Subject: Opener for existing curtain tracks

Hello,

We sell window furnishings online. Many customers want their curtains to open and close by themselves, but they rent or don't want new rails. We'd like a small battery-powered robot that drives along the curtain track they already have and takes the curtain with it. We expect to sell 60,000 a year.

The tracks are aluminium U tracks, with a 5 to 8 mm slot in the underside, and I tracks with a closed underside. The underside is flat and 15 to 25 mm wide. The runners have eyes with a hole of 4 mm or more and a lower bar about 2 mm thick. The eyes end 10 to 20 mm below the track.

It must move a 6 kg curtain on wheeled runners, which takes a pull of up to a tenth of the weight, along 3 m of track within a minute. With one opening and one closing a day, a charge should last two months. Customers should fit it and take it off without tools and without changing the track.

It hides behind the curtain heading, so please stay within 100 mm along the track, 55 mm front to back and 130 mm below the track, and under 320 g. Rooms reach 40 °C at a sunny window.

It charges from an ordinary USB-C phone charger (plug body 12.35 x 6.5 mm). It is worked from a phone, or by hand on the robot itself, and stops by itself at both ends. The battery needs UN 38.3 papers, as we ship by air.

Factory cost should stay under 13 euros. We assemble and test in our own plant. Around it we have suppliers for machining, sheet metal, castings, springs and wire, electronics, powder metal, plastics, rubber, printing and packaging.

Could you send us a proposal?

Regards,
Purchasing

---

**What the curtain asks of the drive**

A 6 kg curtain at a tenth of its weight takes 6 x 9.81 x 0.1 = 5.9 N. Three metres in a minute means at least 50 mm/s. The robot weighs about 2.6 N. With a rubber friction coefficient of 0.7, even its whole weight on the wheel would give less than 2 N of grip, and under the track it pulls the wheel away, so the wheel has to be clamped against the track.

**Hanging on runners that are already there**

Roller hangers of our own would have to suit every track profile and be threaded in from the end. The runners are already in the track, and their eyes are much alike. The robot therefore hangs by two wire hooks in two runners, with a rubber wheel between them pressing up on the underside. The tread is flat over 29.8 mm, so it covers a 25 mm track and bridges the slot.

**A motor inside the wheel**

The gearmotor body is 29.5 mm long and the wheel 33 mm. End to end they take 62.5 mm, over the 55 mm allowed. Laying the motor along the track would need an angle drive, which costs money. So a 16 mm gearmotor lies inside the hollow hub, and the covers close at 47 mm.

The wheel is 34 mm in diameter. At 32 rpm it runs at 57 mm/s and covers 3 m in 53 s.

**Clamp force without tools**

A screw on each hook would need about 14 turns of M4 for 10 mm of eye range, and it would not give at track joints. Instead each hook hangs in a slider that the user pulls down over a ratchet of 3 mm pitch. A spring between hook and slider gives 3.5 mm, more than one tooth, so some click always leaves the spring working.

The spring has 0.7 mm wire, 20 coils and a rate of about 1.1 N/mm. It gives 15 N at first and 19 N at the end. The wheel then carries at least 2 x 15 - 2.6 = 27 N, which grips with 19 N.

The run is cut off at 0.31 N m, or 18 N at the 17 mm radius before bearing friction. That pull acts up to 18 mm below the tread and pitches the body. It adds 18 x 18 / 26.6 = 12 N to one hook, making 31 N, and the wheel then carries 31 + 19 - 2.6 = 47 N. The model's load cases still have 19 N and 35 N, so the hanging parts and bearings have to be worked out for 31 N and 47 N.

**A latch that the pull cannot open**

The racks are moulded inside the side shells. Their square faces lie along the mould's draw, because an undercut would not come out. The lever must therefore hold without a hooked tooth. Its pin sits almost straight under the teeth: 0.8 mm of offset over 17.9 mm is 2.6 degrees, well inside the friction angle. Pressing the tab swings the lever 5 degrees and moves the teeth at least 1.5 mm, enough to clear their 1 mm height.

**Hooks and their reach**

The hook is 3 mm stainless wire. An 18 N side pull acts about 33 mm above its guide, so the stress is 600 / 2.65 = about 225 MPa against a yield of 500. Wire of 2 mm would yield, at about 760 MPa.

The slider moves 9 mm up and 15 mm down, and the hook draws out another 9 mm by hand. A nylon sleeve seats the spring and guides the stem's lower end. Sleeve and eye are greased. The side pull loads the guides with about 60 N in all, and dry friction of 0.25 would take 15 N, the spring's whole starting force.

**Torque and bearings**

The motor is rated at 0.24 N m. On the overhung shaft the clamp load would rest on the small gearbox's own bearing, so the hub gets two plain bearings: a 6 mm bronze bush in front, and a 21.3 mm greased journal on the motor cradle behind. With friction of 0.12, and 20 N in front and 27 N behind, they take about 0.04 N m, which leaves (0.24 - 0.04) / 0.017 = 11.8 N. The robot's own runners take a tenth of 50 N, or 5 N, and the curtain 5.9 N. The need is 10.9 N.

The shaft's flat would press on an acetal bore with about 114 MPa at the 0.5 N m starting peak. A sintered steel dog takes the shaft and passes the torque on through a 10 mm hexagon, at about 27 MPa.

**Battery and control**

Two runs a day at 3.5 W use 0.10 Wh, or 6.2 Wh in 60 days. One 18650 cell holds 7.4 Wh and would leave the radio almost nothing. Two hold 14.8 Wh. Four would bring the mass to about 350 g. The pack is bought complete with its protection board, so that its maker supplies the transport papers.

There is no encoder. The controller counts the motor's commutator pulses in its current and ends the run at the taught count, or when the current stays high. A three-position switch on the front gives left, stop and right, and Bluetooth serves the phone.

**Pieces and how they are made**

At 60,000 a year, moulds pay for themselves and let one piece do several jobs:

- Covers, side shells and inner frame are ABS with 1.8 mm outer walls. The frame holds battery, board and drive, and also closes the sliders' channels.
- Sliders, levers and hub are acetal, which runs well on ABS and nylon.
- The cradle is glass-filled nylon, for stiffness in a 1.6 mm tube.
- The tyre is EPDM, which stands window heat and ozone. Keys drive it and a bead holds it on the hub.
- Gearmotor, bush, pins, screws, switch and connectors are bought.

**Leads and assembly**

Three battery leads and two motor leads cross the frame through a notch that is open above, so they go in with their plugs on. A tongue of the cradle closes the notch and keeps them off the wheel. No lead crosses a moving joint.

Each hook, spring, sleeve, slider and lever is built up first and laid into its side shell. Both shells snap onto the frame. Board, battery and drive follow, then the covers. Four long screws from behind clamp rear housing, shells, frame and front cover together. The same four open the robot for a new battery, though the drive, on two more screws, must come out first to free the lead.

**Check against the brief**

- Size: met. It is 89.4 mm over the tabs, 48 mm deep over the switch knob and 116 mm below the track.
- Mass under 320 g: about 260 g estimated; to be tested by weighing.
- 6 kg curtain: 11.8 N against 10.9 N by calculation; to be tested, since the margin is small and the tyre's rolling loss is not in it. A loss of 2% of the wheel's 47 N would use it up, so it must be calculated first, and may call for a stronger gearmotor.
- 3 m within a minute: 53 s at rated torque; to be tested with the full curtain, which needs nearly all of it.
- Two months a charge: to be tested. The electronics may draw 1.6 mA on average from a new pack; their real draw, ageing and the 3.3 V limit for starting a run are still to be reckoned in.
- U tracks, eyes ending 10 to 20 mm down: the reach covers them by calculation; threading the hook through a 4 mm eye is to be tested.
- I tracks: missed in part. The hook needs room above the eye, so with eyes ending less than about 16 mm down the robot must be tilted to hook on. Before release the hook needs a throat at most 4 mm deep, which leaves 10 - 2 - 3 - 4 = 1 mm of play under the track, and a catch, as float and pitching can give back 9 mm. Crook and flared tip alone, without the straight end, already make 4.6 mm. So a shorter lead-in has to be worked out, and with it a catch that opens by hand and drops into the body with the hook. The model still lacks both this throat and the catch.
- Fitting without tools: none needed; ease of use to be tested.
- 40 °C: to be tested. The charger chip is estimated at about 117 °C there, while ABS softens near 95 °C and lithium cells usually charge only up to 45 °C. Its 0.8 A must be lowered or the chip cooled.
- USB-C: met for the plug, as the recess is 18 x 7.1 mm; charging from an ordinary phone charger is to be tested.
- Phone and hand control: met for the switch; the phone link is to be tested. How the phone wakes the sleeping radio, and starts a run while the switch stands at stop, is not settled yet and needs a solution.
- Stopping at both ends: to be tested, as it rests on pulse counting.
- UN 38.3: to be confirmed by the pack's supplier.
- Cost: not costed, so the 13 euros are not shown until pieces and assembly are priced. The brushed motor without encoder, moulded racks, plain bearings and bent-wire hooks serve it.

Weak spots remain. Plain sliding gliders drag much more, on the robot's own hooks too, so only lighter curtains will run on them. A slider left one click short may let the tyre slip from an estimated 13 N, before the cut-off at 16 N on the tread; a lower cut-off has to be found. The dog has 0.08 mm of play on the shaft but 0.1 mm in the bush, so the shaft may take part of the clamp load. The dog needs more play on the shaft than in the bush; this is to be tested.

design.py (build123d, millimetres) builds the pieces and their assembly, and ends with product, the parts list, where each made piece names the folder of its shop programs. Its other words: bodies: what moves as one, the first standing still; joins: how the copies of a body hold; joints: a tree, each at 0 in the pose drawn; after: joints that move first; holds_by: the pair that keeps a setting, or hand, or load; flexible: thin and springy; stops: copies that meet at the end of a range; springs: their two ends; cables: drawn only; order: each copy with the way it comes from, and how far; show: about six seconds of the product at work; stands: false if it is held, hung or bolted down; mounted: what a wall, door or bench holds; yearly: how many are made in a year; spec: the ratings, loads, sizes and flows of such a product; drives: what moves each axis. Part 1 of 2:

FILE: design.py
"""Curtain track robot. It hangs by two wire hooks in runners of the track, and drives along it with a rubber wheel.

X runs along the track, the front looks toward -Y, the underside is z = 0.
"""

import functools
import math

from build123d import *


# Body
HEIGHT = 107
WIDTH = 80
DEPTH = 47  # the back mirrors the front
CORNER_LOW = 22
CORNER_TOP = 19
BULGE = 55  # radius on which the rim is crowned from front to back
LOBE_Y = 21.2  # half depth of a side shell
LOBE_EDGE = 4
WALL = 1.8
RIB = 1.1
DRAFT = 0.6  # degrees
SLOPE = math.tan(math.radians(DRAFT))
PLAY = 0.2  # between moulded pieces that slide

# Raised panel of both covers
PANEL_X = 33  # half width
PANEL_LOW = 16  # where its sides turn into the 45 degree corners
PANEL_TOP = 92.5
PANEL_R_LOW = 15
PANEL_R_TOP = 9
PANEL_EDGE = 2.6
ROLL_LOW, ROLL_TOP = 7, 9.5  # where it rolls over into underside and top
SEAM = 0.05  # least gap to a side shell
SKIRT = 1  # how far a cover reaches in past the side shell's wall
ARCH_W, ARCH_R, ARCH_SHOULDER = 37, 26, 7
ARCH_TOP = 111
ARCH_Y = 22
ARCH_EDGE = 2.8
ARCH_BLEND = 2.5

# Wheel
AXLE_Z = 99
WHEEL_D = 34
TYRE_W = 32
TYRE_EDGE = 1.1
HUB_L = TYRE_W + 1  # it stands out at both ends and takes the thrust
HUB_FACE_D = 27.6
HUB_WEB = 1.5
BEAD_D, BEAD_Y, BEAD_T, BEAD_EDGE = 29, 2.2, 1.1, 0.4  # it lies in a groove of the tyre and holds it both ways
DRUM_D = 25.4  # at the bead
DRUM_BORE = 21.6  # at the open end
KEYS, KEY_W, KEY_H, KEY_R = 8, 1.6, 0.9, 0.6  # they drive the tyre
TYRE_STRETCH = 0.6  # its bore is so much under the drum; drawn as moulded, it is 0.4 larger once fitted
STUB_D, STUB_L, STUB_EDGE = 5.9, 4, 0.4  # the drive dog's end, which runs in the bush
DOG_AF, DOG_CORNER, DOG_PLAY = 10, 1.5, 0.08  # its hexagon in the hub's web, and its play on the D shaft
BUSH_BORE, BUSH_D, BUSH_L = 6, 10, 4  # ISO 2795 sintered bush
CRUSH_RIBS, CRUSH, CRUSH_R = 6, 0.07, 0.25  # they stand so far into the bush
END_PLAY = 0.3
WELL_R = WHEEL_D / 2 + 0.8
WELL_Y = HUB_L / 2 + 0.5
WELL_MOUTH = 16.4  # half length of the opening in the top
WELL_WALL, WELL_LOW = 1.4, 94

# Gearmotor and cradle
GEARBOX_D, GEARBOX_L = 16, 11.5
CAN_D, CAN_FLATS, CAN_L = 15.5, 12, 18
SHAFT_D, SHAFT_FLAT, SHAFT_L = 3, 2.5, 8.5
PILOT_D, PILOT_L = 5, 1.2
MOTOR_SCREW_X = 5.5
TERMINAL_X, TERMINAL_L = 4.5, 2
MOTOR_Y = -11.6  # its mounting face
CRADLE_END = 1.4
CRADLE_WALL = 1.6
JOURNAL_D, JOURNAL_L = DRUM_BORE - 0.3, 5
GROOVES, GROOVE_R, GROOVE_DEEP = 4, 2, 0.5  # they store the journal's grease: PAO with PTFE, free of silicone, which would foul the motor's brushes
GROOVE_LAND = 1.5  # it closes them toward the wheel's open end and keeps the grease off the tyre
LEG_Y, LEG_T, LEG_W, LEG_RIB = HUB_L / 2 + END_PLAY, 1.8, 20, 1.3
CRADLE_SCREWS = [(-8.5, 79.5), (8.5, 79.5)]
POST_R, FOOT_R, FOOT_T = 2.85, 3.1, 2.4  # the frame's posts, and the feet of the leg that stand on them
REGISTER_D, REGISTER_L = 3.8, 1.2  # the posts' stepped ends, which locate the feet
DOWELS, DOWEL_D, DOWEL_L = [(-15, 75), (15, 75)], 2.6, 5  # they locate the front cover, and with it the bush, on the frame
LOCATE = 0.05  # play of registers and dowels
JAW_Y, JAW_H = LEG_Y + 0.5, 7  # the rear housing's jaws, which hold the leg sideways at the height of the axle

# Side shell
SLOT_W, SLOT_LOW, SLOT_TOP, SLOT_R, SLOT_EDGE = 12.6, 20.6, 70.1, 1.3, 0.5
POCKET_LOW, POCKET_R, POCKET_EDGE = 80.2, 10, 0.6  # the corner opening
CHANNEL_Y = 10.5  # half width of the opening and of the slider's channel, at the skin
CHANNEL_WALL = 1.8
HORN_X, HEEL_X = 19.5, 18  # where the shell ends at top and bottom
PITCH, TOOTH_H, TOOTH_LAND, GAP_LAND = 3, 1, 0.5, 0.6
RACK_X, RACK_Y, RACK_T = -35.3, 7, 1.4  # root of the teeth
STROKE_UP, STROKE_DOWN = 3 * PITCH, 5 * PITCH
CASE_SCREWS = [(-22.5, 13.8), (22.5, 13.8), (-15.5, 82.5), (15.5, 82.5)]
EAR_R, EAR_HOLE = 3.4, 3.1
WALL_END_X = -18.8  # where the channel's walls end beside the battery
SNAPS, SNAP_L, SNAP_H, SNAP_X = (32, 68), 6, 0.8, -20.2  # barbs of the frame that keep a shell on while the covers are off

# Slider and release lever, on the left side
SLIDER_LOW = SLOT_LOW + STROKE_DOWN
SLIDER_TOP = 79.4
RUNNER_TOP = 68.4  # of its outer runners, which meet the upper stops
WEB_X, WEB_T = -30.2, 1.6
RUNNER_T, RUNNER_X = 1.4, -37
NOSE_W, NOSE_H, NOSE_X = 8, 8, -39.7
NOSE_WALL = 1.6
KNUCKLE_X, KNUCKLE_Z, KNUCKLE_R = -41.6, 40, 1.6
PIVOT_X, PIVOT_Z, PIVOT_R = -35.6, 39.6, 1.5  # under the teeth: their load acts within 3 degrees of it, so that friction locks the lever under any pull
STRUT_X = -36.1  # outer face of the strut that takes that load from the teeth to the pin
PIN_D, PIN_WALL = 1.2, 0.22  # coiled spring pin ISO 8750, as it sits in its hole
TAB_W, TAB_X, TAB_T = 12, -44.7, 1.8
TAB_LOW, TAB_TOP, HEAD_LOW = 37.4, 60.6, 53.2
TAB_CURVE, TAB_CORNER, TAB_EDGE = 10, 2.5, 0.5
HEAD_WALL, HEAD_SIDE, SHOULDER_H = 1.3, 1.8, 1.5
SWING = 5  # degrees
PAWL_Z, PAWL_Y = 60.5, 8.4  # upper face of the upper pawl tooth
PAWL_SEAT_X, PAWL_SPRING_Z = -41, (HEAD_LOW + TAB_TOP) / 2
SPIGOT_D, SPIGOT_L = 2.7, 2.5
PAWL_SPRING = dict(wire=0.5, outer=4.2, active_coils=10, free_length=14.8, fitted_length=WEB_X - PAWL_SEAT_X)  # 5 N latched, 7 N pressed

# Hook. It lies dropped into the body; drawn out, it takes runners whose eyes end 9.5 to 22 under the track
WIRE_D = 3  # drawn wire, 500 MPa yield
TIP_X, TIP_Z, TIP_SLOPE = -36.1, 89.5, 50
STEM_X = -25.6
CROOK_X, CROOK_R, THROAT_SLOPE = -26.6, 3.5, 85  # a throat 10.8 deep, of which float and pitching give back 9 at most
NECK_ANGLE, NECK_R = 15, 6
LIFT = 9  # how far it is drawn out freely before its pin takes the sleeve along
FLOAT = 3.5  # how far the sleeve then gives against its spring: just over one tooth
CLAMP_SPRING = dict(wire=0.7, outer=5.5, active_coils=20, free_length=36.6, fitted_length=23)  # 15 to 19 N
EYE_D, EYE_L = 3.25, 2.4  # where slider and sleeve guide the stem
SLEEVE_W, SLEEVE_T, SLEEVE_L = 8, 5.8, 15.8
SLEEVE_TOP = SLIDER_TOP - EYE_L - CLAMP_SPRING["fitted_length"]
SLEEVE_LOW = SLEEVE_TOP - SLEEVE_L
STEM_LOW = SLEEVE_LOW + PLAY
HOOK_PIN_Z, HOOK_PIN_L = STEM_LOW + 2.8, 6
STOP_PIN_Z, STOP_PIN_L = SLEEVE_LOW - PIN_D / 2, 12  # the sleeve stands on it
CHEEK_T, BRIDGE_Z, BRIDGE_H = 1.5, 50.5, 5  # the slider's guide for the sleeve

# Inner frame and battery
FRAME_X, FRAME_T = 19.7, 1.5  # inside of its side walls
FRAME_Y = -6.7  # rear face of its plate
FRAME_LOW, FRAME_TOP = 4.4, 96
GUARD_Z = 79.5  # underside of the shelves, and of the cradle's tongue between them, that keep the wires from the wheel
CELL_D, PACK_L = 18.6, 69  # two 18650 cells and their protection board in a sleeve
PACK_PLAY, SADDLE_PLAY = 1.3, 0.6  # the bay takes packs up to 70 x 37.6
PACK_Y, PACK_Z = FRAME_Y + 0.3 + CELL_D / 2, FRAME_LOW + FRAME_T
SADDLES = (22, 60)
PAD_W, PAD_H, PAD_R, PAD_T, PAD_SQUEEZE = 18, 10, 1.5, 3, 0.9
NOTCH_W, NOTCH_LOW = 11.2, 73.5  # open above: the leads are laid in with their plugs on

# Board, in its own plane: x as in the product, y is the product's z.
BOARD_Y, BOARD_T = -13, 1.6
BOARD_W, BOARD_TOP = 56, 71.5
TONGUE_W, TONGUE_LOW, TONGUE_TOP = 37, 6.9, 20
BOARD_R = 1.5
BOARD_SCREWS = [(x, z) for z in (25, 66.5) for x in (-14.5, 14.5)]
BOARD_PEGS, PEG_D, PEG_HOLE = [(-14.5, 46), (14.5, 46)], 1.8, 1.9
SWITCH_PIN_HOLE, SWITCH_LEG_HOLE = 0.9, 1.5
SOCKET_Z = 60.2
BATTERY_SOCKET = dict(x=-4.5, ways=3, pitch=2.5, wide=9.9, high=6.1, mouth=9.2, back=2.3, deep=6.5, out=1, pin=0.64, hole=0.95)  # JST XH, side entry
MOTOR_SOCKET = dict(x=4.5, ways=2, pitch=2, wide=5.9, high=4.8, mouth=6.25, back=1.35, deep=4.85, out=2, pin=0.5, hole=0.75)  # JST PH, side entry
USB_W, USB_H, USB_L, USB_Z = 8.94, 3.2, 6.8, 5.7  # USB-C receptacle
USB_LEGS = [(x, y) for x in (-4.32, 4.32) for y in (2.6, 6.4)]
LEAD_D, LEAD_R = 1.3, 3.9  # 22 AWG

# Front details
SWITCH_Z = 18.9
OPENING_W, OPENING_H = 14.6, 5.6
KNOB_W, KNOB_H, KNOB_PROUD = 9.4, 5.1, 0.7
FLANGE_W, FLANGE_H, FLANGE_T = 19.6, 8, 1
MARK_Z, MARK_X, MARK_DEEP = 11.9, 6, 0.2
PORT_W, PORT_D, PORT_H, PORT_EDGE = 18, 7.1, 5.6, 0.4  # takes a USB-C plug body of 12.35 x 6.5
PORT_Y = BOARD_Y - BOARD_T - USB_H / 2
LAMP_X, LAMP_Y, LAMP_D = 12.8, -16.7, 3.2

# Slide switch SP3T
SLIDE_SWITCH_L = 10.6  # body length along the travel
SLIDE_SWITCH_W = 4.4  # body width
SLIDE_SWITCH_H = 4.5  # body height, along the lever
SLIDE_SWITCH_TURN = 0  # 0: lever up from the board, 90: lever level with the board
SLIDE_SWITCH_MID = 2.25  # height of the body's middle above the board
SLIDE_SWITCH_LEVER = 4  # how far the lever stands out
SLIDE_SWITCH_LEVER_X = 2  # lever size along the travel
SLIDE_SWITCH_LEVER_Y = 1.5  # lever size across
SLIDE_SWITCH_TRAVEL = 2  # travel from one position to the next
SLIDE_SWITCH_WAYS = 3  # positions
SLIDE_SWITCH_PINS = [[-3, 0], [-1, 0], [1, 0], [3, 0]]  # pins' places on the board, x and y
SLIDE_SWITCH_PEGS = [-5.1, 5.1]  # x of the frame's solder legs, if it has them
SLIDE_SWITCH_PIN = 0.6  # pin width

# Screws, thread-forming except the motor's M2: shank, head, head height, pilot hole, clearance hole.
CASE_SCREW = dict(d=2.9, length=35, head=5.5, high=2.4, pilot=2.3, clear=3.2)
INNER_SCREW = dict(d=2.2, length=6.5, head=4.2, high=1.8, pilot=1.75, clear=2.5)
MOTOR_SCREW = dict(d=2, length=4, head=4, high=1.6, clear=2.3)
SCREW_FLOOR = 1.5

LOW = (Align.CENTER, Align.CENTER, Align.MIN)
HIGH = (Align.CENTER, Align.CENTER, Align.MAX)


def to_front(y):
    """The plane at y that looks to the front; its coordinates are x and z."""
    return Plane((0, y, 0), x_dir=(1, 0, 0), z_dir=(0, -1, 0))


def to_rear(y):
    """The plane at y that looks to the rear; its coordinates are -x and z."""
    return Plane((0, y, 0), x_dir=(-1, 0, 0), z_dir=(0, 1, 0))


def inward(x):
    """The plane at x that looks to +X; its coordinates are y and z."""
    return Plane((x, 0, 0), x_dir=(0, 1, 0), z_dir=(1, 0, 0))


def outward(x):
    """The plane at x that looks to -X; its coordinates are -y and z."""
    return Plane((x, 0, 0), x_dir=(0, -1, 0), z_dir=(-1, 0, 0))


def channel_in(x):
    """Half width of a side shell's channel at x."""
    return CHANNEL_Y + (x + WIDTH / 2) * SLOPE


def channel_out(x):
    """Half width over its walls at x."""
    return CHANNEL_Y + CHANNEL_WALL - (x + WIDTH / 2) * SLOPE


# ---------------------------------------------------------------- the skin


def lobe_section(inset, to_x):
    with BuildSketch() as section:
        with Locations((BULGE - WIDTH / 2, 0)):
            Circle(BULGE - inset)
        with Locations((to_x, 0)):
            Rectangle(WIDTH, 2 * (LOBE_Y - inset), align=(Align.MAX, Align.CENTER), mode=Mode.INTERSECT)
        fillet(section.vertices().sort_by(Axis.X)[:2], LOBE_EDGE - inset)
    return section.face()


@functools.cache
def lobe(inset=0.0):
    """The left half of the crowned body, so far under its surface."""
    with BuildPart() as half:
        extrude(Pos(0, 0, CORNER_LOW) * lobe_section(inset, 0), HEIGHT - CORNER_LOW - CORNER_TOP, dir=(0, 0, 1))
        for radius, z, way in ((CORNER_LOW, CORNER_LOW, -1), (CORNER_TOP, HEIGHT - CORNER_TOP, 1)):
            x = radius - WIDTH / 2
            corner = Axis((x, 0, z), (0, way, 0))
            section = Pos(0, 0, z) * lobe_section(inset, x)
            revolve(section, corner, 90)
            extrude(section.rotate(corner, 90), -x, dir=(1, 0, 0))
    return half.part


def panel_outline(inset):
    """Outline of the raised panel, in the middle plane."""
    run = CORNER_LOW
    right = [(PANEL_X - run, PANEL_LOW - run), (PANEL_X, PANEL_LOW), (PANEL_X, PANEL_TOP), (PANEL_X - run, PANEL_TOP + run)]
    with BuildSketch(Plane.XZ) as outline:
        Polygon(*right, *[(-x, z) for x, z in reversed(right)], align=None)
        fillet(outline.vertices().group_by(Axis.Y)[1], PANEL_R_LOW)
        fillet(outline.vertices().group_by(Axis.Y)[-2], PANEL_R_TOP)
        offset(amount=LOBE_Y * SLOPE - inset, kind=Kind.INTERSECTION)
    return outline.sketch


@functools.cache
def cover_body(inset=0.0):
    """A cover as one solid, so far under its surface: the panel, rolled over at top and bottom, and the arch."""
    face, crown = DEPTH / 2 - inset, BULGE - inset
    sag = BULGE - math.sqrt(crown**2 - face**2)
    with BuildPart() as arch:
        with BuildSketch(Plane.XZ) as outline:
            grow = WELL_Y * SLOPE - inset
            with Locations((0, ARCH_TOP - ARCH_R)):
                Circle(ARCH_R + grow)
                Rectangle(ARCH_W + 2 * grow, WIDTH, align=(Align.CENTER, Align.MIN), mode=Mode.INTERSECT)
            fillet(outline.vertices().group_by(Axis.Y)[-1], ARCH_SHOULDER + grow)
        extrude(amount=ARCH_Y - inset, taper=DRAFT)
        fillet(arch.edges().group_by(Axis.Y)[0].sort_by(Axis.Z)[1:], ARCH_EDGE - inset)
    with BuildPart() as cover:
        with BuildSketch(Plane.YZ) as profile:
            with BuildLine():
                RadiusArc((0, inset), (-face, sag), crown)
                Line((-face, sag), (-face, HEIGHT - sag))
                RadiusArc((-face, HEIGHT - sag), (0, HEIGHT - inset), crown)
                Line((0, HEIGHT - inset), (0, inset))
            make_face()
            fillet(profile.vertices().sort_by_distance((-face, sag))[0], ROLL_LOW - inset)
            fillet(profile.vertices().sort_by_distance((-face, HEIGHT - sag))[0], ROLL_TOP - inset)
        extrude(amount=WIDTH / 2, both=True)
        extrude(panel_outline(inset), DEPTH / 2 + 1, taper=DRAFT, mode=Mode.INTERSECT)
        fillet(cover.edges().filter_by(Axis.Z).group_by(Axis.Y)[0], PANEL_EDGE - inset)
        panel = cover.part
        add(arch.part)
        if not inset:
            fillet([e for e in new_edges(panel, arch.part, combined=cover.part) if e.center().Y < -0.1], ARCH_BLEND)
    return cover.part


@functools.cache
def cover_openings():
    """What the wheel and the two side shells take away from a cover."""
    with BuildPart() as room:
        with BuildSketch(Plane.XZ):
            with Locations((0, AXLE_Z)):
                Circle(WELL_R + WELL_Y * SLOPE)
                Rectangle(2 * WELL_MOUTH, WHEEL_D, align=(Align.CENTER, Align.MIN))
        extrude(amount=WELL_Y, taper=DRAFT)
        with BuildSketch(Plane.XZ):
            with Locations(*[(way * (HORN_X - PLAY + WIDTH / 4), AXLE_Z) for way in (-1, 1)]):
                Rectangle(WIDTH / 2, WHEEL_D)
        extrude(amount=channel_out(-HORN_X) + PLAY, taper=DRAFT)
    return room.part


@functools.cache
def cover_shell():
    """What front cover and rear housing have in common."""
    with BuildPart() as well:
        with BuildSketch(to_rear(-DEPTH / 2)):
            with Locations((0, AXLE_Z)):
                Circle(WELL_R + WELL_WALL + DEPTH / 2 * SLOPE)
                Circle(WELL_R - 2 * PLAY, mode=Mode.SUBTRACT)
            with Locations((0, WELL_LOW)):
                Rectangle(WIDTH, WHEEL_D, align=(Align.CENTER, Align.MIN), mode=Mode.INTERSECT)
        extrude(amount=DEPTH / 2, taper=DRAFT)
        add(cover_body(WALL / 2), mode=Mode.INTERSECT)
    with BuildPart() as shell:
        add(cover_body())
        add(cover_body(WALL), mode=Mode.SUBTRACT)
        add(lobe(WALL + SKIRT), mode=Mode.SUBTRACT)
        add(lobe(WALL + SKIRT), rotation=(0, 0, 180), mode=Mode.SUBTRACT)
        add(well.part)
        add(cover_openings(), mode=Mode.SUBTRACT)
    return shell.part


@functools.cache
def port_and_lamp_holes():
    """The charging recess and the two lamp holes, from below."""
    with BuildPart() as holes:
        with BuildSketch():
            with Locations((0, PORT_Y)):
                RectangleRounded(PORT_W + 2 * PORT_H * SLOPE, PORT_D + 2 * PORT_H * SLOPE, 0.6)
        extrude(amount=PORT_H, taper=DRAFT)
        with BuildSketch():
            with Locations((-LAMP_X, LAMP_Y), (LAMP_X, LAMP_Y)):
                Circle(LAMP_D / 2)
        extrude(amount=PORT_H + 1)
    return holes.part


def make_front_cover():
    inner, root, socket_y = WALL - DEPTH / 2, WALL / 2 - DEPTH / 2, FRAME_Y - FRAME_T - 2 * PLAY
    with BuildPart() as fittings:
        for x, z in CASE_SCREWS:
            with BuildSketch(to_rear(root)):
                with Locations((x, z)):
                    Circle(CASE_SCREW["d"] + 0.1)
            extrude(amount=-channel_out(-abs(x)) - root, taper=DRAFT)
        with BuildSketch(to_rear(root)):  # housing of the wheel's bush
            with Locations((0, AXLE_Z)):
                Circle(BUSH_D / 2 + 1.3)
        extrude(amount=-HUB_L / 2 - END_PLAY - root, taper=DRAFT)
        with BuildSketch(to_rear(root)):  # sockets of the frame's dowels
            with Locations(*DOWELS):
                Circle(DOWEL_D / 2 + RIB + 0.1)
        extrude(amount=socket_y - root, taper=DRAFT)
        with BuildSketch(to_rear(root)):  # walls of the charging recess
            with Locations((0, 0)):
                Rectangle(PORT_W + 2.6, 2 * (TONGUE_LOW - PLAY))
        extrude(amount=PORT_Y + PORT_D / 2 + 1.2 - root, taper=DRAFT)
        with BuildSketch(to_rear(root)):  # rails of the switch cap
            with Locations(*[(0, SWITCH_Z + way * (FLANGE_H / 2 + PLAY + RIB / 2)) for way in (-1, 1)]):
                Rectangle(FLANGE_W + 2 * SLIDE_SWITCH_TRAVEL, RIB)
        extrude(amount=WALL / 2 + FLANGE_T + 0.5, taper=DRAFT)
        add(cover_body(WALL / 2), mode=Mode.INTERSECT)
    with BuildPart() as cover:
        add(cover_shell())
        add(fittings.part)
        with BuildSketch(Plane.YZ):  # lip that locates the rear housing
            Polygon((-12, WALL + 1), (-4, WALL - 0.4), (0, WALL - 0.4), (0, WALL + 0.1), (1.5, WALL + 0.15), (1.5, WALL + 1.1), (-12, WALL + 1.3), align=None)
        extrude(amount=HEEL_X - 4, both=True)
        for x, z in CASE_SCREWS:
            mouth = to_front(-channel_out(-abs(x)))
            with BuildSketch(mouth):
                with Locations((x, z)):
                    Circle(CASE_SCREW["pilot"] / 2 + 0.03)
            extrude(amount=-inner - channel_out(-abs(x)) + 0.3, taper=DRAFT, mode=Mode.SUBTRACT)
            with Locations(mouth * Pos(x, z)):
                Cone(CASE_SCREW["pilot"] / 2 + 0.4, CASE_SCREW["pilot"] / 2 - 0.1, 0.5, align=LOW, mode=Mode.SUBTRACT)
        with Locations(*[to_front(socket_y) * Pos(x, z) for x, z in DOWELS]):
            bore = (DOWEL_D + LOCATE) / 2
            Cone(bore, bore - (socket_y - inner) * SLOPE, socket_y - inner, align=LOW, mode=Mode.SUBTRACT)
            Cone(bore + 0.3, bore - 0.1, 0.4, align=LOW, mode=Mode.SUBTRACT)
        with Locations(to_front(-HUB_L / 2 - END_PLAY) * Pos(0, AXLE_Z)):
            Cone(BUSH_D / 2 + 0.4, BUSH_D / 2 - 0.3, 0.7, align=LOW, mode=Mode.SUBTRACT)
        with BuildSketch(to_front(-HUB_L / 2 - END_PLAY)):
            with Locations((0, AXLE_Z)):
                Circle(BUSH_D / 2 + CRUSH)
                with PolarLocations(BUSH_D / 2 - CRUSH + CRUSH_R, CRUSH_RIBS):
                    Circle(CRUSH_R, mode=Mode.SUBTRACT)
        extrude(amount=BUSH_L, mode=Mode.SUBTRACT)
        add(port_and_lamp_holes(), mode=Mode.SUBTRACT)
        fillet([e for e in cover.edges(Select.LAST) if cover_body().shell().distance_to(e @ 0.5) < 0.01], PORT_EDGE)
        with Locations(to_rear(PORT_Y - USB_H / 2 - 2 * PLAY) * Pos(0, PORT_H + 1)):  # notch for the socket
            Box(USB_W + 4 * PLAY, 2.2, PORT_D + 2, align=LOW, mode=Mode.SUBTRACT)
        with BuildSketch(to_front(inner)):
            with Locations((0, SWITCH_Z)):
                SlotOverall(OPENING_W, OPENING_H)
        extrude(amount=WALL, mode=Mode.SUBTRACT)
        chamfer(cover.faces().sort_by(Axis.Y)[0].inner_wires()[0].edges(), 0.25)
        with BuildSketch(to_front(MARK_DEEP - DEPTH / 2)):  # the switch's three positions: left, stop, right
            for way in (-1, 1):
                with Locations((way * 0.6, MARK_Z)):
                    Rectangle(0.6, 2.4)
                with Locations(Location((way * MARK_X, MARK_Z), (0, 0, 90 - way * 90))):
                    Polygon((-2, -0.3), (0.7, -0.3), (0.7, -0.9), (2, 0), (0.7, 0.9), (0.7, 0.3), (-2, 0.3), align=None)
        extrude(amount=MARK_DEEP, mode=Mode.SUBTRACT)
    return cover.part


@functools.cache
def screw_wells():
    """The counterbores of the case screws."""
    with BuildPart() as wells:
        for x, z in CASE_SCREWS:
            seat = channel_out(-abs(x)) + SCREW_FLOOR
            with BuildSketch(to_rear(-DEPTH / 2 - 1)):
                with Locations((x, z)):
                    Circle(CASE_SCREW["head"] / 2 + 0.35)
            extrude(amount=DEPTH / 2 + 1 - seat, taper=DRAFT)
    return wells.part


def make_rear_housing():
    """Drawn like the front cover, with its outside toward -Y. Its face is."""
    root = WALL / 2 - DEPTH / 2
    with BuildPart() as fittings:
        for x, z in CASE_SCREWS:
            with BuildSketch(to_rear(root)):
                with Locations((x, z)):
                    Circle(CASE_SCREW["head"] / 2 + 1.55)
            extrude(amount=-channel_out(-abs(x)) - root, taper=DRAFT)
        with BuildSketch(to_rear(root)):  # frames that press on the battery's pads
            with Locations(*[(0, z) for z in SADDLES]):
                RectangleRounded(PAD_W - 2, PAD_H - 2, 2)
                RectangleRounded(PAD_W - 2 - 2 * RIB, PAD_H - 2 - 2 * RIB, 2 - RIB, mode=Mode.SUBTRACT)
        extrude(amount=-root - (PACK_Y + CELL_D / 2 + PAD_T - PAD_SQUEEZE), taper=DRAFT)
        with BuildSketch(to_rear(root)):  # jaws for the motor cradle, each with two gussets
            with Locations((LEG_W / 2 + LOCATE, AXLE_Z)):
                Rectangle(WELL_R - LEG_W / 2, JAW_H, align=(Align.MIN, Align.CENTER))
            with Locations((LEG_W / 2 + LOCATE + LEG_RIB, AXLE_Z)):
                Rectangle(WELL_R, JAW_H - 2 * RIB, align=(Align.MIN, Align.CENTER), mode=Mode.SUBTRACT)
            mirror(about=Plane.YZ)
        extrude(amount=-root - JAW_Y, taper=DRAFT)
        chamfer(fittings.edges(Select.LAST).filter_by(Axis.Z).group_by(Axis.Y)[-1].sort_by(lambda e: abs(e.center().X))[:2], 0.5)
        add(cover_body(WALL / 2), mode=Mode.INTERSECT)
    with BuildPart() as housing:
        add(cover_shell())
        add(fittings.part)
        add(screw_wells(), mode=Mode.SUBTRACT)
        with BuildSketch(Plane.XZ):
            with Locations(*CASE_SCREWS):
                Circle(CASE_SCREW["clear"] / 2)
        extrude(amount=DEPTH / 2, mode=Mode.SUBTRACT)
    return housing.part


def wedge(x0, x1, y_in, y_out):
    """Section of a pair of ribs that stand inward from x0 to x1, with their draft."""
    lean = (x1 - x0) * SLOPE
    with BuildSketch() as ribs:
        Polygon((x0, y_in), (x1, y_in + lean), (x1, y_out - lean), (x0, y_out), align=None)
        mirror(about=Plane.XZ)
    return ribs.sketch


def on_pocket_rim(edge):
    """Whether the edge is part of the corner opening's outer rim."""
    p = edge @ 0.5
    return p.Z > POCKET_LOW - 0.1 and abs(p.Y) < channel_in(p.X) + 0.05 and lobe().shell().distance_to(p) < 0.01


def on_slot_rim(edge):
    """Whether the edge is part of the slot's outer rim."""
    p = edge @ 0.5
    return SLOT_LOW - 0.1 < p.Z < SLOT_TOP + 0.1 and abs(p.Y) < SLOT_W / 2 + 0.1 and lobe().shell().distance_to(p) < 0.01


def wall_holes():
    """The holes of the ears and the windows for the frame's barbs, in the middle plane.."""
    with BuildSketch(Plane.XZ) as holes:
        with Locations(CASE_SCREWS[0], CASE_SCREWS[2]):
            Circle(EAR_HOLE / 2)
        with Locations(*[(SNAP_X + PLAY, z) for z in SNAPS]):
            RectangleRounded(1.8, SNAP_L + 0.8, 0.3, align=(Align.MAX, Align.CENTER))
    return holes.sketch


def make_side_shell():
    """The left one; turned about Z it is the right one."""
    skin_x = -WIDTH / 2
    (low_x, low_z), (top_x, top_z) = CASE_SCREWS[0], CASE_SCREWS[2]
    with BuildPart() as walls:  # the slider's channel, with ears for the case screws
        with BuildSketch(Plane.XZ):
            Polygon((skin_x, low_z - EAR_R - 1), (low_x, low_z - EAR_R), (WALL_END_X, low_z), (WALL_END_X, top_z - EAR_R - 1), (top_x, top_z - EAR_R),
                    (top_x, top_z + EAR_R), (-HORN_X, top_z + EAR_R + 1), (-HORN_X, HEIGHT), (skin_x, HEIGHT), align=None)
            with Locations((low_x, low_z), (top_x, top_z)):
                Circle(EAR_R)
        extrude(amount=LOBE_Y, both=True)
        extrude(wedge(skin_x, 0, CHANNEL_Y, CHANNEL_Y + CHANNEL_WALL), HEIGHT, dir=(0, 0, 1), mode=Mode.INTERSECT)
        extrude(wall_holes(), LOBE_Y, both=True, mode=Mode.SUBTRACT)
        with BuildSketch(*[Plane.XY.offset(z) for z in SNAPS]):  # lead-ins
            with Locations((WALL_END_X, 0)):
                Trapezoid(2 * channel_in(WALL_END_X) + 1, 1, 58, rotation=90, align=(Align.CENTER, Align.MIN))
        extrude(amount=SNAP_L / 2 + 0.4, both=True, mode=Mode.SUBTRACT)
    with BuildPart() as racks:
        ledges = [PAWL_Z + k * PITCH for k in range(-13, 4)]
        teeth = [p for z in ledges for p in ((RACK_X, z), (RACK_X + TOOTH_H, z), (RACK_X + TOOTH_H, z + TOOTH_LAND), (RACK_X, z + PITCH - GAP_LAND))]
        with BuildSketch(Plane.XZ):
            Polygon((skin_x, ledges[0] - PITCH), (RACK_X, ledges[0] - 2), *teeth, (skin_x, ledges[-1] + PITCH), align=None)
        extrude(amount=LOBE_Y, both=True)
        extrude(wedge(skin_x, WEB_X, RACK_Y, RACK_Y + RACK_T), HEIGHT, dir=(0, 0, 1), mode=Mode.INTERSECT)
    with BuildPart() as fittings:
        add(walls.part)
        add(racks.part)
        with BuildSketch(inward(skin_x)):  # upper stops of the slider
            with Locations(*[(way * (CHANNEL_Y - 0.5), RUNNER_TOP + STROKE_UP - 0.06) for way in (-1, 1)]):
                Rectangle(3, RACK_T, align=(Align.CENTER, Align.MIN))
        extrude(amount=WEB_X - 1 - skin_x, taper=DRAFT)
        add(lobe(WALL / 2), mode=Mode.INTERSECT)
    with BuildPart() as shell:
        add(lobe())
        add(lobe(WALL), mode=Mode.SUBTRACT)
        extrude(panel_outline(-SEAM), DEPTH, both=True, mode=Mode.SUBTRACT)
        with BuildSketch(Plane.XZ):  # blunt ends
            with Locations((0, HEIGHT)):
                Rectangle(2 * HORN_X, HEIGHT)
            Rectangle(2 * HEEL_X, HEIGHT)
        extrude(amount=DEPTH, both=True, mode=Mode.SUBTRACT)
        with BuildSketch(outward(0)):  # corner opening
            with Locations((0, POCKET_LOW + skin_x * SLOPE)):
                RectangleRounded(2 * channel_in(0), HEIGHT / 2, POCKET_R, align=(Align.CENTER, Align.MIN))
        extrude(amount=-skin_x + 1, taper=DRAFT, mode=Mode.SUBTRACT)
        with BuildSketch(outward(skin_x + 2 * WALL)):
            with Locations((0, SLOT_LOW)):
                RectangleRounded(SLOT_W, SLOT_TOP - SLOT_LOW, SLOT_R, align=(Align.CENTER, Align.MIN))
        extrude(amount=3 * WALL, mode=Mode.SUBTRACT)
        add(fittings.part)
        fillet(shell.edges().filter_by(on_pocket_rim), POCKET_EDGE)
        fillet(shell.edges().filter_by(on_slot_rim), SLOT_EDGE)
    return shell.part


# ---------------------------------------------------------------- inner frame


def make_inner_frame():
    """Holds the battery behind its plate and the board in front of it; its side walls close the sliders' channels."""
    side = FRAME_X + FRAME_T / 2
    with BuildSketch() as side_walls:
        with Locations((-side, FRAME_LOW), (side, FRAME_LOW)):
            Rectangle(FRAME_T, FRAME_TOP - FRAME_LOW, align=(Align.CENTER, Align.MIN))
    with BuildPart() as saddles:
        with BuildSketch(to_rear(FRAME_Y)):
            with Locations(*[(0, z) for z in (*SADDLES, sum(SADDLES) / 2)]):
                Rectangle(2 * side, RIB + 0.1)
        extrude(amount=PACK_Y - FRAME_Y - 1, taper=DRAFT)
        with BuildSketch():
            with Locations((0, PACK_Y)):
                SlotOverall(2 * CELL_D + SADDLE_PLAY, CELL_D)
        extrude(amount=HEIGHT, mode=Mode.SUBTRACT)
    with BuildPart() as dowels:
        with Locations(*[to_front(FRAME_Y - FRAME_T) * Pos(x, z) for x, z in DOWELS]):
            Cone(DOWEL_D / 2, DOWEL_D / 2 - DOWEL_L * SLOPE, DOWEL_L, align=LOW)
        chamfer(dowels.edges().group_by(Axis.Y)[0], 0.4)
    with BuildPart() as frame:
        with BuildSketch(to_front(FRAME_Y)):
            with Locations((0, FRAME_LOW)):
                Rectangle(2 * side, GUARD_Z + FRAME_T - FRAME_LOW, align=(Align.CENTER, Align.MIN))
        extrude(amount=FRAME_T, taper=DRAFT)
        with BuildSketch(to_front(FRAME_Y)):  # notch for the leads
            with Locations((0, NOTCH_LOW)):
                RectangleRounded(NOTCH_W, HEIGHT, 1, align=(Align.CENTER, Align.MIN))
        extrude(amount=FRAME_T, mode=Mode.SUBTRACT)
        for plane, way in ((to_front(FRAME_Y), 1), (to_rear(FRAME_Y), -1)):
            with BuildSketch(plane):
                add(side_walls.sketch)
            extrude(amount=CHANNEL_Y + way * FRAME_Y, taper=DRAFT)
            for x, z in CASE_SCREWS:
                with BuildSketch(plane):
                    with Locations((x, z)):
                        Circle(EAR_R - PLAY)
                extrude(amount=channel_in(-abs(x)) + way * FRAME_Y, taper=DRAFT)
        with BuildSketch(to_rear(FRAME_Y)):  # floor of the battery
            with Locations((0, FRAME_LOW)):
                Rectangle(2 * side, FRAME_T, align=(Align.CENTER, Align.MIN))
            for x, z in CRADLE_SCREWS:  # a shelf ties each post to the side wall; under it is the battery's upper stop
                with Locations(((x + math.copysign(side, x)) / 2, GUARD_Z)):
                    Rectangle(side - abs(x), FRAME_T, align=(Align.CENTER, Align.MIN))
                with Locations((x, PACK_Z + PACK_L + PACK_PLAY)):
                    Rectangle(FRAME_T, FRAME_T, align=(Align.CENTER, Align.MIN))
        extrude(amount=CHANNEL_Y - FRAME_Y, taper=DRAFT)
        add(saddles.part)
        with BuildSketch(*[Plane.XY.offset(z) for z in SNAPS]):
            edge = -FRAME_X - FRAME_T + PLAY
            Polygon((edge, CHANNEL_Y - 1), (SNAP_X, CHANNEL_Y - 1), (SNAP_X, CHANNEL_Y + SNAP_H), (edge + 0.35, CHANNEL_Y + SNAP_H), (edge, CHANNEL_Y + 0.3), align=None)
            mirror(about=Plane.XZ)
            mirror(about=Plane.YZ)
        extrude(amount=SNAP_L / 2, both=True)
        for plane, length in ((to_front(FRAME_Y), FRAME_T), (to_rear(FRAME_Y), LEG_Y - FRAME_Y)):  # the cradle's posts
            with BuildSketch(plane):
                with Locations(*CRADLE_SCREWS):
                    Circle(POST_R)
            extrude(amount=length, taper=DRAFT)
        with Locations(*[to_rear(LEG_Y) * Pos(x, z) for x, z in CRADLE_SCREWS]):
            Cylinder(REGISTER_D / 2, REGISTER_L, align=LOW)
        add(dowels.part)
        with BuildSketch(to_front(FRAME_Y)):
            with Locations(*BOARD_SCREWS):
                Circle(INNER_SCREW["d"] + 0.15)
            with Locations(*BOARD_PEGS):
                Circle(PEG_D / 2 + 0.5)
        extrude(amount=FRAME_Y - BOARD_Y, taper=DRAFT)
        with Locations(*[to_front(BOARD_Y) * Pos(x, z) for x, z in BOARD_PEGS]):
            Cone(PEG_D / 2, PEG_D / 2 - 0.15, BOARD_T + 0.4, align=LOW)
        for x, z in CASE_SCREWS:
            for end, way in ((to_rear(-channel_in(-abs(x))), 1), (to_front(channel_in(-abs(x))), -1)):
                length = channel_in(-abs(x)) + way * FRAME_Y
                with Locations(end * Pos(x, z)):
                    Cone(CASE_SCREW["clear"] / 2 + length * SLOPE, CASE_SCREW["clear"] / 2, length, align=LOW, mode=Mode.SUBTRACT)
        pilot = INNER_SCREW["pilot"] / 2
        with Locations(*[to_rear(BOARD_Y) * Pos(x, z) for x, z in BOARD_SCREWS], *[to_front(LEG_Y + REGISTER_L) * Pos(x, z) for x, z in CRADLE_SCREWS]):
            Cone(pilot + 0.03, pilot - 0.04, FRAME_Y - BOARD_Y, align=LOW, mode=Mode.SUBTRACT)
            Cone(pilot + 0.35, pilot - 0.05, 0.4, align=LOW, mode=Mode.SUBTRACT)
        with BuildSketch(to_rear(FRAME_Y - FRAME_T)):  # the long posts are cored
            with Locations(*CRADLE_SCREWS):
                Circle(1.45)
        extrude(amount=LEG_Y + REGISTER_L - FRAME_Y - INNER_SCREW["length"], taper=DRAFT, mode=Mode.SUBTRACT)
    return frame.part


# ---------------------------------------------------------------- drive; origins lie on the wheel's axis, the wheel's own in its front face


def hub_drum(shrink=0.0):
    """The front flange, the bead and the keyed drum that the tyre sits on."""
    shoulder = BEAD_Y + BEAD_T
    with BuildPart() as drum:
        with BuildSketch(to_rear(0)):
            Circle(HUB_FACE_D / 2 - shrink)
        extrude(amount=BEAD_Y)
        with BuildSketch(to_rear(BEAD_Y)):
            Circle(BEAD_D / 2 - shrink)
        extrude(amount=BEAD_T)
        chamfer(drum.edges().sort_by(Axis.Y)[-1], BEAD_EDGE)
        with BuildSketch(to_rear(shoulder)):
            Circle(DRUM_D / 2 - shrink)
        extrude(amount=HUB_L - shoulder, taper=DRAFT)
        with BuildSketch(to_rear(shoulder)):
            with PolarLocations(DRUM_D / 2, KEYS):
                RectangleRounded(2 * KEY_H, KEY_W, KEY_R)
        extrude(amount=HUB_L - shoulder - 3, taper=DRAFT)
    return drum.part


def dog_hexagon():
    with BuildSketch(to_rear(0)) as hexagon:
        RegularPolygon(DOG_AF / 2, 6, major_radius=False)
        fillet(hexagon.vertices(), DOG_CORNER)
    return hexagon.sketch


def dog_bore():
    with BuildSketch(to_front(0)) as bore:
        Circle((SHAFT_D + DOG_PLAY) / 2)
        with Locations((0, SHAFT_FLAT - (SHAFT_D - DOG_PLAY) / 2)):
            Rectangle(2 * SHAFT_D, SHAFT_D, align=(Align.CENTER, Align.MIN), mode=Mode.SUBTRACT)
    return bore.sketch


DOG_END = HUB_L / 2 + MOTOR_Y - PILOT_L - END_PLAY


def make_drive_dog():
    """It slides on the motor's D shaft and takes its torque into the hub, which is moulded round its hexagon.."""
    with BuildPart() as dog:
        with BuildSketch(to_rear(-STUB_L)):
            Circle(STUB_D / 2)
        extrude(amount=STUB_L + DOG_END)
        chamfer(dog.edges().sort_by(Axis.Y)[0], STUB_EDGE)
        extrude(dog_hexagon(), HUB_WEB)
        extrude(dog_bore(), DOG_END + STUB_L, both=True, mode=Mode.SUBTRACT)
        with Locations(to_front(DOG_END)):
            Cone(SHAFT_D / 2 + 0.25, SHAFT_D / 2 - 0.6, 0.5, align=LOW, mode=Mode.SUBTRACT)
    return dog.part


def make_wheel_hub():
    with BuildPart() as hub:
        add(hub_drum())
        with BuildSketch(to_front(HUB_L)):
            Circle(DRUM_BORE / 2)
        extrude(amount=HUB_L - HUB_WEB, taper=DRAFT, mode=Mode.SUBTRACT)
        fillet(hub.edges(Select.LAST).filter_by(GeomType.CIRCLE).sort_by(Axis.Y)[0], HUB_WEB / 2)
        with Locations(to_front(HUB_L)):
            Cone(DRUM_BORE / 2 + 0.4, DRUM_BORE / 2 - 0.1, 0.5, align=LOW, mode=Mode.SUBTRACT)
        extrude(dog_hexagon(), HUB_WEB, mode=Mode.SUBTRACT)
    return hub.part


def make_tyre():
    with BuildPart() as tyre:
        with BuildSketch(to_rear((HUB_L - TYRE_W) / 2)):
            Circle(WHEEL_D / 2)
        extrude(amount=TYRE_W)
        chamfer(tyre.edges().filter_by(GeomType.CIRCLE), TYRE_EDGE)
        add(hub_drum(TYRE_STRETCH / 2), mode=Mode.SUBTRACT)
    return tyre.part


def make_motor_cradle():
    """A tube that carries the motor inside the wheel and is the journal of its open end, on a forked leg with a tongue over the leads.."""
    nose, back, bore = MOTOR_Y - CRADLE_END, LEG_Y + LEG_T, GEARBOX_D / 2 + 0.1
    journal = LEG_Y - JOURNAL_L
    outer = bore + CRADLE_WALL
    feet, guard = [(x, z - AXLE_Z) for x, z in CRADLE_SCREWS], GUARD_Z - AXLE_Z
    with BuildPart() as cradle:
        with BuildSketch():
            Polygon((0, nose), (outer - 0.5, nose), (outer, nose + 0.5), (outer + (journal - nose) * SLOPE, journal - 0.7), (JOURNAL_D / 2 - JOURNAL_L * SLOPE, journal),
                    (JOURNAL_D / 2, LEG_Y), (0, LEG_Y), align=None)
        revolve(axis=Axis.Y)
        with Locations(to_front(LEG_Y - GROOVE_LAND)):  # grease grooves, to both sides of the loaded crown
            with PolarLocations(JOURNAL_D / 2 - GROOVE_DEEP + GROOVE_R, GROOVES, start_angle=180 / GROOVES):
                Cone(GROOVE_R, GROOVE_R + JOURNAL_L * SLOPE, JOURNAL_L, align=LOW, mode=Mode.SUBTRACT)
        with BuildSketch(to_rear(LEG_Y)):
            Circle(LEG_W / 2)
            with Locations((0, guard)):
                Rectangle(LEG_W, JAW_H / 2 - guard, align=(Align.CENTER, Align.MIN))
        extrude(amount=LEG_T)
        with BuildSketch(to_rear(LEG_Y)):
            with Locations(*feet):
                Circle(FOOT_R)
        extrude(amount=FOOT_T)
        with BuildSketch(to_rear(back)):  # ribs of the leg; their upper ends lie between the rear housing's jaws
            with Locations(*[(way * (LEG_W - LEG_RIB) / 2, JAW_H / 2) for way in (-1, 1)]):
                Rectangle(LEG_RIB, JAW_H / 2 - guard - FOOT_R + 0.6, align=(Align.CENTER, Align.MAX))
        extrude(amount=LEG_RIB, taper=DRAFT)
        with BuildSketch(to_front(LEG_Y)):  # tongue that closes the frame's notch
            with Locations((0, guard)):
                Rectangle(NOTCH_W - 3 * PLAY, FRAME_T, align=(Align.CENTER, Align.MIN))
        extrude(amount=LEG_Y - FRAME_Y + FRAME_T, taper=DRAFT)
        with Locations(*[to_rear(LEG_Y) * Pos(x, z) for x, z in feet]):
            seat = (REGISTER_D + LOCATE) / 2
            Cylinder(INNER_SCREW["clear"] / 2, FOOT_T, align=LOW, mode=Mode.SUBTRACT)
            Cylinder(seat, REGISTER_L + LOCATE, align=LOW, mode=Mode.SUBTRACT)
            Cone(seat + 0.3, seat - 0.1, 0.4, align=LOW, mode=Mode.SUBTRACT)
        with BuildSketch(to_rear(back)):  # the leads are pressed between these, so that nothing pulls on the terminals
            with Locations((0, guard + 6.5)):
                with GridLocations(2 * TERMINAL_X, 0, 2, 1):
                    with GridLocations(LEAD_D - 0.1 + RIB, 0, 2, 1):
                        Rectangle(RIB, 4)
        extrude(amount=LEAD_D + 2 * PLAY)
        with Locations(to_rear(MOTOR_Y)):
            Cone(bore, bore + (back + 3 - MOTOR_Y) * SLOPE, back + 3 - MOTOR_Y, align=LOW, mode=Mode.SUBTRACT)
        with BuildSketch(to_front(MOTOR_Y)):
            Circle(PILOT_D / 2 + 0.05)
            with Locations((-MOTOR_SCREW_X, 0), (MOTOR_SCREW_X, 0)):
                Circle(MOTOR_SCREW["clear"] / 2)
        extrude(amount=CRADLE_END, mode=Mode.SUBTRACT)
    return cradle.part


def make_gearmotor():
    """Its face lies on z = 0, the shaft points to +z.."""
    end = -GEARBOX_L - CAN_L
    with BuildPart() as motor:
        Cylinder(GEARBOX_D / 2, GEARBOX_L, align=HIGH)
        chamfer(motor.edges().filter_by(GeomType.CIRCLE), 0.3)
        Cylinder(PILOT_D / 2, PILOT_L, align=LOW)
        with BuildSketch(Plane.XY.offset(end)):
            Circle(CAN_D / 2)
            Rectangle(CAN_D + 1, CAN_FLATS, mode=Mode.INTERSECT)
        extrude(amount=CAN_L)
        with Locations((0, 0, end)):
            Cylinder(2.4, 1.2, align=HIGH)
        with Locations((-TERMINAL_X, 0, end), (TERMINAL_X, 0, end)):
            Box(0.4, 1.8, TERMINAL_L, align=HIGH)
        Cylinder(SHAFT_D / 2 + 0.03, 10, mode=Mode.SUBTRACT)
        with Locations((-MOTOR_SCREW_X, 0), (MOTOR_SCREW_X, 0)):
            Cylinder(MOTOR_SCREW["d"] / 2, 3.5, align=HIGH, mode=Mode.SUBTRACT)
    return motor.part


def make_gearmotor_shaft():
    with BuildPart() as shaft:
        with Locations((0, 0, SHAFT_L)):
            Cylinder(SHAFT_D / 2, SHAFT_L + 4.9, align=HIGH)
        chamfer(shaft.edges().sort_by(Axis.Z)[-1], 0.3)
        with Locations((0, SHAFT_FLAT - SHAFT_D / 2, PILOT_L + 0.1)):
            Box(SHAFT_D, SHAFT_D, SHAFT_L, align=(Align.CENTER, Align.MIN, Align.MIN), mode=Mode.SUBTRACT)
    return shaft.part


def make_wheel_bush():
    with BuildPart() as bush:
        Cylinder(BUSH_D / 2, BUSH_L, align=LOW)
        Cylinder(BUSH_BORE / 2, BUSH_L, align=LOW, mode=Mode.SUBTRACT)
        chamfer(bush.edges().filter_by(GeomType.CIRCLE), 0.3)
    return bush.part


# ---------------------------------------------------------------- slider, lever and hook of the left side

RUNNER_Y = channel_in(RUNNER_X) - 0.15
RUNNER_END = -FRAME_X - FRAME_T - 0.15
HEAD_X = PIVOT_X + (WEB_X - PIVOT_X - (TAB_TOP - PIVOT_Z) * math.sin(math.radians(SWING))) / math.cos(math.radians(SWING))  # meets the slider when pressed


@functools.cache
def slider_holes():
    """The eye of the hook's stem, and the seats of the lever's pin and the stop pin."""
    with BuildPart() as holes:
        with Locations((STEM_X, 0, SLIDER_TOP)):
            Cylinder(EYE_D / 2, EYE_L, align=HIGH)
            Cone(WIRE_D / 2, WIRE_D / 2 + 0.5, 0.5, align=HIGH)
        with Locations(to_front(0) * Pos(PIVOT_X, PIVOT_Z)):
            Cylinder(PIN_D / 2, NOSE_W)
        with Locations(to_front(0) * Pos(STEM_X, STOP_PIN_Z)):
            Cylinder(PIN_D / 2, STOP_PIN_L)
    return holes.part


@functools.cache
def bridge_window():
    """The room under the bridge that holds the sleeve in; it opens through the web."""
    with BuildPart() as window:
        with BuildSketch(inward(WEB_X)):
            with Locations((0, BRIDGE_Z)):
                Rectangle(SLEEVE_W + 3 * PLAY, BRIDGE_H + PLAY)
        extrude(amount=STEM_X + (SLEEVE_T + PLAY) / 2 - WEB_X, taper=DRAFT)
    return window.part


def make_slider():
    """An H section: the nose and the pawl spring's seat on its outer side, the guide of the hook's sleeve and spring on the inner."""
    step = SLEEVE_TOP + FLOAT - 0.05
    sleeve_y, spring_y = (SLEEVE_W + PLAY) / 2, CLAMP_SPRING["outer"] / 2 + PLAY
    with BuildPart() as slider:
        with BuildSketch(inward(WEB_X)):
            with Locations((0, SLIDER_LOW)):
                Rectangle(2 * RUNNER_Y, SLIDER_TOP - SLIDER_LOW, align=(Align.CENTER, Align.MIN))
        extrude(amount=WEB_T, taper=DRAFT)
        for plane, length, low, top in ((inward(WEB_X), RUNNER_END - WEB_X, SLIDER_LOW + NOSE_H, SLIDER_TOP), (outward(WEB_X), WEB_X - RUNNER_X, SLIDER_LOW, RUNNER_TOP)):
            with BuildSketch(plane):  # runners
                with Locations(*[(way * (RUNNER_Y - RUNNER_T / 2), low) for way in (-1, 1)]):
                    Rectangle(RUNNER_T, top - low, align=(Align.CENTER, Align.MIN))
            extrude(amount=length, taper=DRAFT)
        with BuildSketch(inward(WEB_X)):  # two cheeks, whose step stops the sleeve, the shelf with the eye, and the bridge
            Polygon((sleeve_y, SLIDER_LOW), (sleeve_y + CHEEK_T, SLIDER_LOW), (sleeve_y + CHEEK_T, step + CHEEK_T), (spring_y + CHEEK_T, step + 2 * CHEEK_T),
                    (spring_y + CHEEK_T, SLIDER_TOP), (spring_y, SLIDER_TOP), (spring_y, step), (sleeve_y, step), align=None)
            mirror(about=Plane.YZ)
            with Locations((0, SLIDER_TOP)):
                Rectangle(2 * RUNNER_Y - RUNNER_T, EYE_L, align=(Align.CENTER, Align.MAX))
            with Locations((0, BRIDGE_Z)):
                Rectangle(2 * sleeve_y + CHEEK_T, BRIDGE_H)
        extrude(amount=RUNNER_END - 0.1 - WEB_X, taper=DRAFT)
        add(bridge_window(), mode=Mode.SUBTRACT)
        with BuildSketch(Plane.XZ):  # notches through which the pins of hook and lever are pressed in
            with Locations((STEM_X - PIN_D, HOOK_PIN_Z)):
                SlotOverall(SLEEVE_W, 2 * PIN_D, align=(Align.MIN, Align.CENTER))
            with Locations((PIVOT_X + PIN_D, PIVOT_Z)):
                SlotOverall(SLEEVE_W, 2 * PIN_D, align=(Align.MAX, Align.CENTER))
        extrude(amount=WIDTH, both=True, mode=Mode.SUBTRACT)
        with BuildSketch(outward(WEB_X)):  # the nose is a fork for the lever's foot
            with Locations((0, SLIDER_LOW)):
                Rectangle(NOSE_W, NOSE_H, align=(Align.CENTER, Align.MIN))
            with Locations((0, SLIDER_LOW + NOSE_WALL)):
                Rectangle(NOSE_W - 2 * NOSE_WALL, NOSE_H, align=(Align.CENTER, Align.MIN), mode=Mode.SUBTRACT)
        extrude(amount=WEB_X - NOSE_X, taper=DRAFT)
        with Locations(outward(WEB_X) * Pos(0, PAWL_SPRING_Z)):
            Cone(SPIGOT_D / 2, SPIGOT_D / 2 - 0.3, SPIGOT_L, align=LOW)
        add(slider_holes(), mode=Mode.SUBTRACT)
    return slider.part


SLEEVE_HEAD = HOOK_PIN_Z + LIFT - SLEEVE_LOW  # above this its bore bears the stem

def sleeve_bore():
    with BuildPart() as bore:
        with Locations((0, 0, SLEEVE_HEAD)):
            Cone(EYE_D / 2 + SLEEVE_HEAD * SLOPE, EYE_D / 2, SLEEVE_HEAD, align=HIGH)
            Cylinder(EYE_D / 2, SLEEVE_L - SLEEVE_HEAD, align=LOW)
        with Locations((0, 0, SLEEVE_L)):
            Cone(EYE_D / 2 - 0.1, EYE_D / 2 + 0.3, 0.4, align=HIGH)
    return bore.part


def make_spring_sleeve():
    """The clamp spring's seat and the stem's lower bearing. The hook's pin runs in its slot, which keeps the hook from turning and ends its lift.."""
    with BuildPart() as sleeve:
        with BuildSketch(Plane.XZ) as outline:
            Rectangle(SLEEVE_T, SLEEVE_L, align=(Align.CENTER, Align.MIN))
            chamfer(outline.vertices(), 0.3)
            with Locations((0, HOOK_PIN_Z - SLEEVE_LOW + LIFT / 2)):
                SlotOverall(LIFT + PIN_D, PIN_D + PLAY, rotation=90, mode=Mode.SUBTRACT)
        extrude(amount=SLEEVE_W / 2, taper=DRAFT)
        mirror(about=Plane.XZ)
        add(sleeve_bore(), mode=Mode.SUBTRACT)
    return sleeve.part


@functools.cache
def lever_pockets():
    """The room of the pawl spring in the lever's head."""
    wide = TAB_W - 2 * HEAD_SIDE
    with BuildPart() as pockets:
        with BuildSketch(outward(WEB_X)):
            with Locations((0, PAWL_SPRING_Z)):
                Rectangle(wide, TAB_TOP - HEAD_LOW - 2 * HEAD_WALL + PLAY)
        extrude(amount=WEB_X - PAWL_SEAT_X, taper=DRAFT)
        with BuildSketch(outward(WEB_X)):  # open above, where the head dips past the spring
            with Locations((0, TAB_TOP)):
                Rectangle(wide, 4 * HEAD_WALL)
        extrude(amount=WEB_X + WIDTH / 2 - WALL, taper=DRAFT)
        with Locations(inward(PAWL_SEAT_X) * Pos(0, PAWL_SPRING_Z)):
            Cone(SPIGOT_D / 2, SPIGOT_D / 2 - 0.3, SPIGOT_L, align=LOW, mode=Mode.SUBTRACT)
    return pockets.part


def make_release_lever():
    """The tab. Its foot reaches into the slider's nose and turns there; two teeth on each side of its head catch the racks."""
    inside, tip, spine = TAB_X + TAB_T, RACK_X + 0.02, RACK_X + TOOTH_H + PLAY
    teeth = [p for z in (PAWL_Z - 0.02, PAWL_Z - 0.02 - PITCH) for p in ((spine, z), (tip, z), (tip, z - TOOTH_LAND), (spine, z - PITCH + 0.4))]
    with BuildSketch(Plane.XZ) as pawl:
        Polygon(*teeth, (HEAD_X, teeth[-1][1]), (HEAD_X, teeth[0][1]), align=None)
    with BuildPart() as lever:
        with BuildSketch(Plane.XZ) as profile:
            with BuildLine():
                shoulder = TAB_X + TAB_CURVE - math.sqrt(TAB_CURVE**2 - (TAB_TOP - HEAD_LOW) ** 2)
                Polyline((shoulder, TAB_TOP), (HEAD_X, TAB_TOP), (HEAD_X, HEAD_LOW), (inside, HEAD_LOW), (inside, TAB_LOW), (TAB_X, TAB_LOW), (TAB_X, HEAD_LOW))
                TangentArc((TAB_X, HEAD_LOW), (shoulder, TAB_TOP), tangent=(0, 1))
            make_face()
            fillet(profile.vertices().sort_by_distance((shoulder, TAB_TOP))[0], TAB_CORNER)
            fillet(profile.vertices().sort_by_distance((inside, HEAD_LOW))[0], 0.8)
            fillet(profile.vertices().sort_by_distance((TAB_X, TAB_LOW))[0], 0.7)
            with Locations((KNUCKLE_X, KNUCKLE_Z)):
                Circle(KNUCKLE_R)
                Rectangle(KNUCKLE_X - inside + PLAY, 2 * KNUCKLE_R, align=(Align.MAX, Align.CENTER))
        extrude(amount=TAB_W / 2, taper=DRAFT)
        fillet([e for e in lever.edges().group_by(Axis.Y)[0] if e.center().X < inside - PLAY or e.center().Z > TAB_TOP - TAB_CORNER], TAB_EDGE)
        mirror(about=Plane.XZ)
        extrude(pawl.sketch, PAWL_Y, both=True)
        with BuildSketch(Plane.XZ):  # shoulder under the head
            with Locations((STRUT_X, HEAD_LOW)):
                Rectangle(HEAD_X - STRUT_X, 2 * SHOULDER_H, align=(Align.MIN, Align.CENTER))
        extrude(amount=TAB_W / 2 - PLAY, both=True)
        with BuildSketch(Plane.XZ):  # foot and strut
            Polygon((KNUCKLE_X, KNUCKLE_Z - PIVOT_R + PLAY), (PIVOT_X, PIVOT_Z - PIVOT_R), (PIVOT_X + PIVOT_R, PIVOT_Z), (HEAD_X - PLAY, HEAD_LOW), (STRUT_X + PLAY, HEAD_LOW),
                    (PIVOT_X - PIVOT_R + PLAY, PIVOT_Z + PIVOT_R), (KNUCKLE_X, KNUCKLE_Z + PIVOT_R - PLAY), align=None)
            with Locations((PIVOT_X, PIVOT_Z)):
                Circle(PIVOT_R + 0.1)
        extrude(amount=NOSE_W / 2 - NOSE_WALL - PLAY / 2, both=True)
        add(lever_pockets(), mode=Mode.SUBTRACT)
        with Locations(to_front(0) * Pos(PIVOT_X, PIVOT_Z)):
            Cylinder(PIN_D / 2 + 0.1, NOSE_W, mode=Mode.SUBTRACT)
    return lever.part


TIP_L = (CROOK_X - CROOK_R * (2 * math.sin(math.radians(THROAT_SLOPE)) - math.sin(math.radians(TIP_SLOPE))) - TIP_X) / math.cos(math.radians(TIP_SLOPE))
CROOK_Z = TIP_Z + TIP_L * math.sin(math.radians(TIP_SLOPE)) + CROOK_R * (math.cos(math.radians(TIP_SLOPE)) - 2 * math.cos(math.radians(THROAT_SLOPE)))


def hook_lengths():
    """Straight lengths of stem, neck and tip."""
    turn = math.radians(NECK_ANGLE)
    neck = (CROOK_X + CROOK_R * math.cos(turn) - STEM_X - NECK_R * (1 - math.cos(turn))) / math.sin(turn)
    return CROOK_Z - (CROOK_R + NECK_R) * math.sin(turn) - neck * math.cos(turn) - STEM_LOW, neck, TIP_L


def make_hook():
    """It stands on the end of its stem; the crook hangs in the eye of a curtain runner, which the flared tip leads in."""
    stem, neck, tip = hook_lengths()
    with BuildPart() as hook:
        with BuildLine(Plane.XZ):
            line = Line((0, 0), (0, stem))
            line = JernArc(line @ 1, line % 1, NECK_R, -NECK_ANGLE)
            line = Line(line @ 1, line @ 1 + (line % 1) * neck)
            line = JernArc(line @ 1, line % 1, CROOK_R, NECK_ANGLE + 90 + THROAT_SLOPE)
            line = JernArc(line @ 1, line % 1, CROOK_R, TIP_SLOPE - THROAT_SLOPE)
            Line(line @ 1, line @ 1 + (line % 1) * tip)
        with BuildSketch():
            Circle(WIRE_D / 2)
        sweep()
        chamfer(hook.faces().filter_by(GeomType.PLANE).edges(), 0.3)
        with Locations(to_front(0) * Pos(0, HOOK_PIN_Z - STEM_LOW)):
            Cylinder(PIN_D / 2, 2 * WIRE_D, mode=Mode.SUBTRACT)
    return hook.part


def make_spring(spring):
    with BuildPart() as coil:
        Cylinder(spring["outer"] / 2, spring["fitted_length"], align=LOW)
        Cylinder(spring["outer"] / 2 - spring["wire"], spring["fitted_length"], align=LOW, mode=Mode.SUBTRACT)
    return coil.part


def make_pawl_spring():
    return make_spring(PAWL_SPRING)


def make_clamp_spring():
    return make_spring(CLAMP_SPRING)


def make_spring_pin(length):
    with BuildPart() as pin:
        Cylinder(PIN_D / 2, length, align=LOW)
        chamfer(pin.edges().filter_by(GeomType.CIRCLE), PIN_D / 10)
        Cylinder(PIN_D / 2 - PIN_WALL, length, align=LOW, mode=Mode.SUBTRACT)
    return pin.part


# ---------------------------------------------------------------- electrics; parts on the board stand on z = 0


def socket_pins(jst):
    return [(k - (jst["ways"] - 1) / 2) * jst["pitch"] for k in range(jst["ways"])]


def make_main_board():
    with BuildPart() as board:
        with BuildSketch() as outline:
            with Locations((0, BOARD_TOP)):
                Rectangle(BOARD_W, BOARD_TOP - TONGUE_TOP, align=(Align.CENTER, Align.MAX))
                Rectangle(TONGUE_W, BOARD_TOP - TONGUE_LOW, align=(Align.CENTER, Align.MAX))
            fillet(outline.vertices(), BOARD_R)
            for places, d in ((BOARD_SCREWS, INNER_SCREW["clear"]), (BOARD_PEGS, PEG_HOLE),
                              ([(x, SWITCH_Z) for x, _ in SLIDE_SWITCH_PINS], SWITCH_PIN_HOLE), ([(x, SWITCH_Z) for x in SLIDE_SWITCH_PEGS], SWITCH_LEG_HOLE),
                              *[([(jst["x"] + x, SOCKET_Z) for x in socket_pins(jst)], jst["hole"]) for jst in (BATTERY_SOCKET, MOTOR_SOCKET)]):
                with Locations(*places):
                    Circle(d / 2, mode=Mode.SUBTRACT)
            with Locations(*[(x, USB_Z + y) for x, y in USB_LEGS]):
                SlotOverall(1.2, 0.6, rotation=90, mode=Mode.SUBTRACT)
        extrude(amount=BOARD_T)
    return board.part
